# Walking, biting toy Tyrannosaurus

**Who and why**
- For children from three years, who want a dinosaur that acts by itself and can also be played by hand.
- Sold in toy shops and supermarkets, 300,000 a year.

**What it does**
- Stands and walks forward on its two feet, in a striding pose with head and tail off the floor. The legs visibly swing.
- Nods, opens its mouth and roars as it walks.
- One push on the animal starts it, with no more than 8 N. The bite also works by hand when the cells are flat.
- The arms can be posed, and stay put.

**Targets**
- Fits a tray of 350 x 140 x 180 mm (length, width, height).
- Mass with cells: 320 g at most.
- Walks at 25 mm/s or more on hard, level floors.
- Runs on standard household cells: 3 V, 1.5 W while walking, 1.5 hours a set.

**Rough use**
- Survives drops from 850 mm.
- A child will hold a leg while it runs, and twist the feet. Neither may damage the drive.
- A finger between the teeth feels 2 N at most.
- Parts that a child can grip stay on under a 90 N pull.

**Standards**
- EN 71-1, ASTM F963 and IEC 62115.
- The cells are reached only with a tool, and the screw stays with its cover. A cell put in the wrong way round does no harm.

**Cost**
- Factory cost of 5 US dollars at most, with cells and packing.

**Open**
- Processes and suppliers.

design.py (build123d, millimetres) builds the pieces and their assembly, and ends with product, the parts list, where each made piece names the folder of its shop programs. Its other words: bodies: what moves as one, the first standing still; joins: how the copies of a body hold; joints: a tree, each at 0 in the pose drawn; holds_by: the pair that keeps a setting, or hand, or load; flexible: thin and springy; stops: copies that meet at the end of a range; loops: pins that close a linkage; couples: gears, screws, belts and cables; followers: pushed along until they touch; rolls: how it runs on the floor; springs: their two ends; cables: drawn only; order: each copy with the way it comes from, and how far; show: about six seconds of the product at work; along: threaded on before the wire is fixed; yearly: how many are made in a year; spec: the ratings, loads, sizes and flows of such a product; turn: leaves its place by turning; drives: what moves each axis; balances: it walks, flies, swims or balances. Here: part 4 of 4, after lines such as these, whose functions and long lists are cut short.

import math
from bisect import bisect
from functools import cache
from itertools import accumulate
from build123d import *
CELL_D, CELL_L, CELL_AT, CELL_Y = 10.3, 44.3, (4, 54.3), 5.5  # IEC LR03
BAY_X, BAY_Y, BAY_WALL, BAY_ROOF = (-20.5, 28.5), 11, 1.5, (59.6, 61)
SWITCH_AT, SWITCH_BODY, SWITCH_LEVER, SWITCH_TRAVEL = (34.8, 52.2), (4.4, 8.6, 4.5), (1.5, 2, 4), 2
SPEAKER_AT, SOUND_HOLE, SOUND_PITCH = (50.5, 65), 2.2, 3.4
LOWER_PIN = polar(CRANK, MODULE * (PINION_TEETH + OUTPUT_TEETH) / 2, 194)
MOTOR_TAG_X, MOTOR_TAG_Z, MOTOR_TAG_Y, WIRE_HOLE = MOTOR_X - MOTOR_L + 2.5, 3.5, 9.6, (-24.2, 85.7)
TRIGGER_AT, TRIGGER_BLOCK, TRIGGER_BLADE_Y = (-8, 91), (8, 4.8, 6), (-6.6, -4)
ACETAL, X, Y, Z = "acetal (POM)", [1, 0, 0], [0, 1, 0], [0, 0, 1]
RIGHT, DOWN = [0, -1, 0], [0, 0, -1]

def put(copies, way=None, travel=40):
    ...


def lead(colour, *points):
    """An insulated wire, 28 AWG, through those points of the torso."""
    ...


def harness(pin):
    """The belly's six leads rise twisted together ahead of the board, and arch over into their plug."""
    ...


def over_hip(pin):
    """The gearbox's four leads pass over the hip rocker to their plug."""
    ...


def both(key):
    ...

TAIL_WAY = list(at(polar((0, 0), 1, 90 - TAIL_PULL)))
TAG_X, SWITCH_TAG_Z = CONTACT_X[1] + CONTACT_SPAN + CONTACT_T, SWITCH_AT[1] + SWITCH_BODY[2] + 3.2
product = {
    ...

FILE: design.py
    # One rail, 3 V from two AAA cells: 0.45 A walking; the chip ramps the motor up at 1 A; a stalled motor and the speaker would take 2.5 A from a stiff 3 V, 1.7 A from the cells.
    # Belly plug: plus contact, red lead, the board's resettable fuse; minus contact, black lead; speaker, white leads, on a low-side MOSFET; slide switch, orange leads.
    # Gearbox plug: motor, yellow and blue leads, on two more in parallel; trigger switch, green leads, on the chip's input.
    # The yellow lead is plus and goes to the motor's marked tag: the crank must turn clockwise, seen from the animal's right, or the toy stumbles.
    # The slide switch is the stop: it cuts the chip's 1 mA, and resistors then hold the MOSFETs off. The chip is fed through a diode and 200 uF, so a start doesn't reset it.
    # When switched on, and after each run, the chip turns the crank on until the trigger switch opens: the toy always waits with its head up. No lead crosses a joint.
    "cables": [
        lead("red", (TAG_X, -CELL_Y, 61.9), (31.6, -3, 62.1), (32, 4, 62.1), (32.1, 9, 62.1), (31.9, 12.4, 62.5), (31.2, 15.4, 64.4), *harness(1)),
        lead("black", (TAG_X, CELL_Y, 61.9), (30.8, 8, 62), (30.8, 11.4, 62.2), (30.5, 14.2, 64.2), *harness(2)),
        lead("orange", (SWITCH_AT[0], 0, SWITCH_TAG_Z), (34.6, 0.8, 61.6), (33.8, 3.6, 62.2), (33.4, 9, 62.1), (32.9, 12.2, 62.4), (32.3, 15.2, 63.8), (31.7, 16.8, 66.6), *harness(3)),
        lead("orange", (SWITCH_AT[0], 2, SWITCH_TAG_Z), (34.9, 3.2, 61.6), (35, 6.5, 62.1), (34.7, 10.4, 62.6), (33.2, 12.4, 64), (31.7, 14.2, 66.4), *harness(4)),
        lead("white", (SPEAKER_AT[0] - 1, 6.2, SPEAKER_AT[1] + 3.6), (46.6, 8, 68.4), (42, 10.8, 67.2), (37, 11.8, 65.4), (33.8, 12.6, 64.9), (32.5, 14.8, 65.6), (32.3, 16.4, 67.6), *harness(5)),
        lead("white", (SPEAKER_AT[0] + 1, 6.2, SPEAKER_AT[1] + 3.6), (48, 9.2, 69.4), (42, 11.2, 68.4), (37, 12, 66.6), (33.8, 12.7, 66.1), (32.4, 14.6, 67.3), *harness(6)),
        lead("green", (TRIGGER_AT[0] - 7, -5.3, 90.9), (-19, -5.3, 90), (-22.6, -3.6, 86.6), (-23.6, 0, 85.6), (-23.6, 9.6, 85.6), (-22.6, 12, 86), (-19.6, 12.6, 87), *over_hip(1)),
        lead("green", (TRIGGER_AT[0] - 7, -5.3, 92.1), (-19.6, -5.3, 91.2), (-23.8, -3.8, 87.2), (-24.8, 0, 85.8), (-24.8, 9.8, 85.8), (-23.6, 12.4, 86.8), (-20.2, 12.8, 88), *over_hip(2)),
        lead("blue", (MOTOR_TAG_X, MOTOR_TAG_Y, LOWER_PIN[1] + MOTOR_TAG_Z), (-25, 12.6, 79.2), (-25.2, 14, 82.6), (-24.2, 13.9, 86.8), (-20.6, 13.2, 89), *over_hip(3)),
        lead("yellow", (MOTOR_TAG_X, MOTOR_TAG_Y, LOWER_PIN[1] - MOTOR_TAG_Z), (-24.9, 12.6, 72.2), (-25.2, 14.4, 75.6), (-25.8, 15, 82.6), (-24.8, 14.4, 87.8), (-21, 13.4, 90), *over_hip(4))],
    "order": [
        put("Belly shell-1"), put("Slide switch-1, Slide switch lever-1", Z, 50), put("Speaker basket-1, Speaker cone-1, Speaker gasket-1, Speaker terminals-1", Z, 50),
        {"group": "bridge", "steps": [put("Cell bridge contact-1"), put("Cell spring-1", X, 10)]},
        {"group": "minus contact", "steps": [put("Cell contact-2"), put("Cell spring-2", [-1, 0, 0], 10)]},
        {"group": "holder", "steps": [put("Cell holder-1"), *[put(copy, DOWN, 20) for copy in ("Cell contact-1", "@minus contact", "@bridge")]]},
        put("@holder", Z, 60), put("Holder screw-1, Holder screw-2", Z, 40),
        {"group": "crank", "steps": [put("Crankshaft-1"), put("Eccentric-1", RIGHT, 10)]},
        {"group": "motor", "steps": [put("Motor-1, Motor shaft-1"), put("Motor pinion-1", X, 10)]},
        {"group": "head", "steps": [put("Head-1"), put("Eye-1", RIGHT, 10), put("Eye-2", Y, 10), put("Upper teeth-1", DOWN, 15)]},
        {"group": "board", "steps": [put("Sound and motor board-1"), put("Belly socket-1, Gearbox socket-1", Y, 5)]},
        # Gears, clutch and cam are greased as they go in
        {"group": "works", "steps": [
            put("Right gearbox half-1"), put("Gear pin-1, Gear pin-2, Stop pin-1", Y, 25), put("Trigger switch-1", Y, 25), put("@crank", RIGHT, 30),
            *[put(copy, Y, 30) for copy in ("Output gear-1", "Third gear-1", "Clutch cam-1", "Clutch spring-1", "@motor", "Neck lever-1", "Tail lever-1", "Crown gear-1", "Second gear-1",
                                            "Jaw guide-1", "Jaw lever-1", "Jaw screw-1", "Left gearbox half-1")],
            put("Gearbox screw-1, Gearbox screw-2, Gearbox screw-3", RIGHT, 15), put("Eccentric-2", Y, 15), put("Hip rocker-1", RIGHT, 15), put("Hip rocker-2", Y, 15),
            put("@board", Y, 15), put("Board screw-1", Y, 15), put("Gearbox plug-1", Z, 10),
            put("Throat-1", DOWN, 50), put("Lower jaw-1", DOWN, 40), put("Tongue-1", Z, 15), put("Return spring-2", Z, 15), put("@head", Z, 50),
            put("Tail bottom-1", [-v for v in TAIL_WAY]), put("Tail top-1", TAIL_WAY)]},
        # Each plug comes with its leads, which are soldered to their tags in the open; the belly's hang over its rim while the works go in
        put("@works", Z, 60), put("Belly plug-1", Z, 10), *both("arm"), put("Return spring-1", Z, 20), put("Back shell-1", Z, 70), put("Torso screw-1, Torso screw-2, Torso screw-3, Torso screw-4", DOWN, 35),
        *both("leg"), put("Cell-1, Cell-2", DOWN, 25),
        {"group": "door", "steps": [put("Battery door-1"), put("Door screw-1", DOWN, 12), put("Door screw clip-1", [-1, 0, 0], 8)]},
        {"put": ["@door"], "turn": {"at": [BAY_X[1], 0, 46], "axis": RIGHT, "angle": 14}, "path": [[-3, 0, -0.8], [0, 0, -20]]}],
    "show": [{"move": {"power switch": SWITCH_TRAVEL}, "seconds": 0.4}, {"move": {"crank": 1080, "roll": 84}, "seconds": 2.4, "steady": True},
             {"move": {"right shoulder": 60, "left shoulder": -25}, "seconds": 0.8}, {"move": {"crank": 2160, "roll": 168}, "seconds": 2.4, "steady": True}],
    "spec": {"grams": 280, "size": [315, None, 160], "volts": 3, "watts": 1.5, "run_hours": 1.5, "use": "toy", "drop_mm": 850},
}
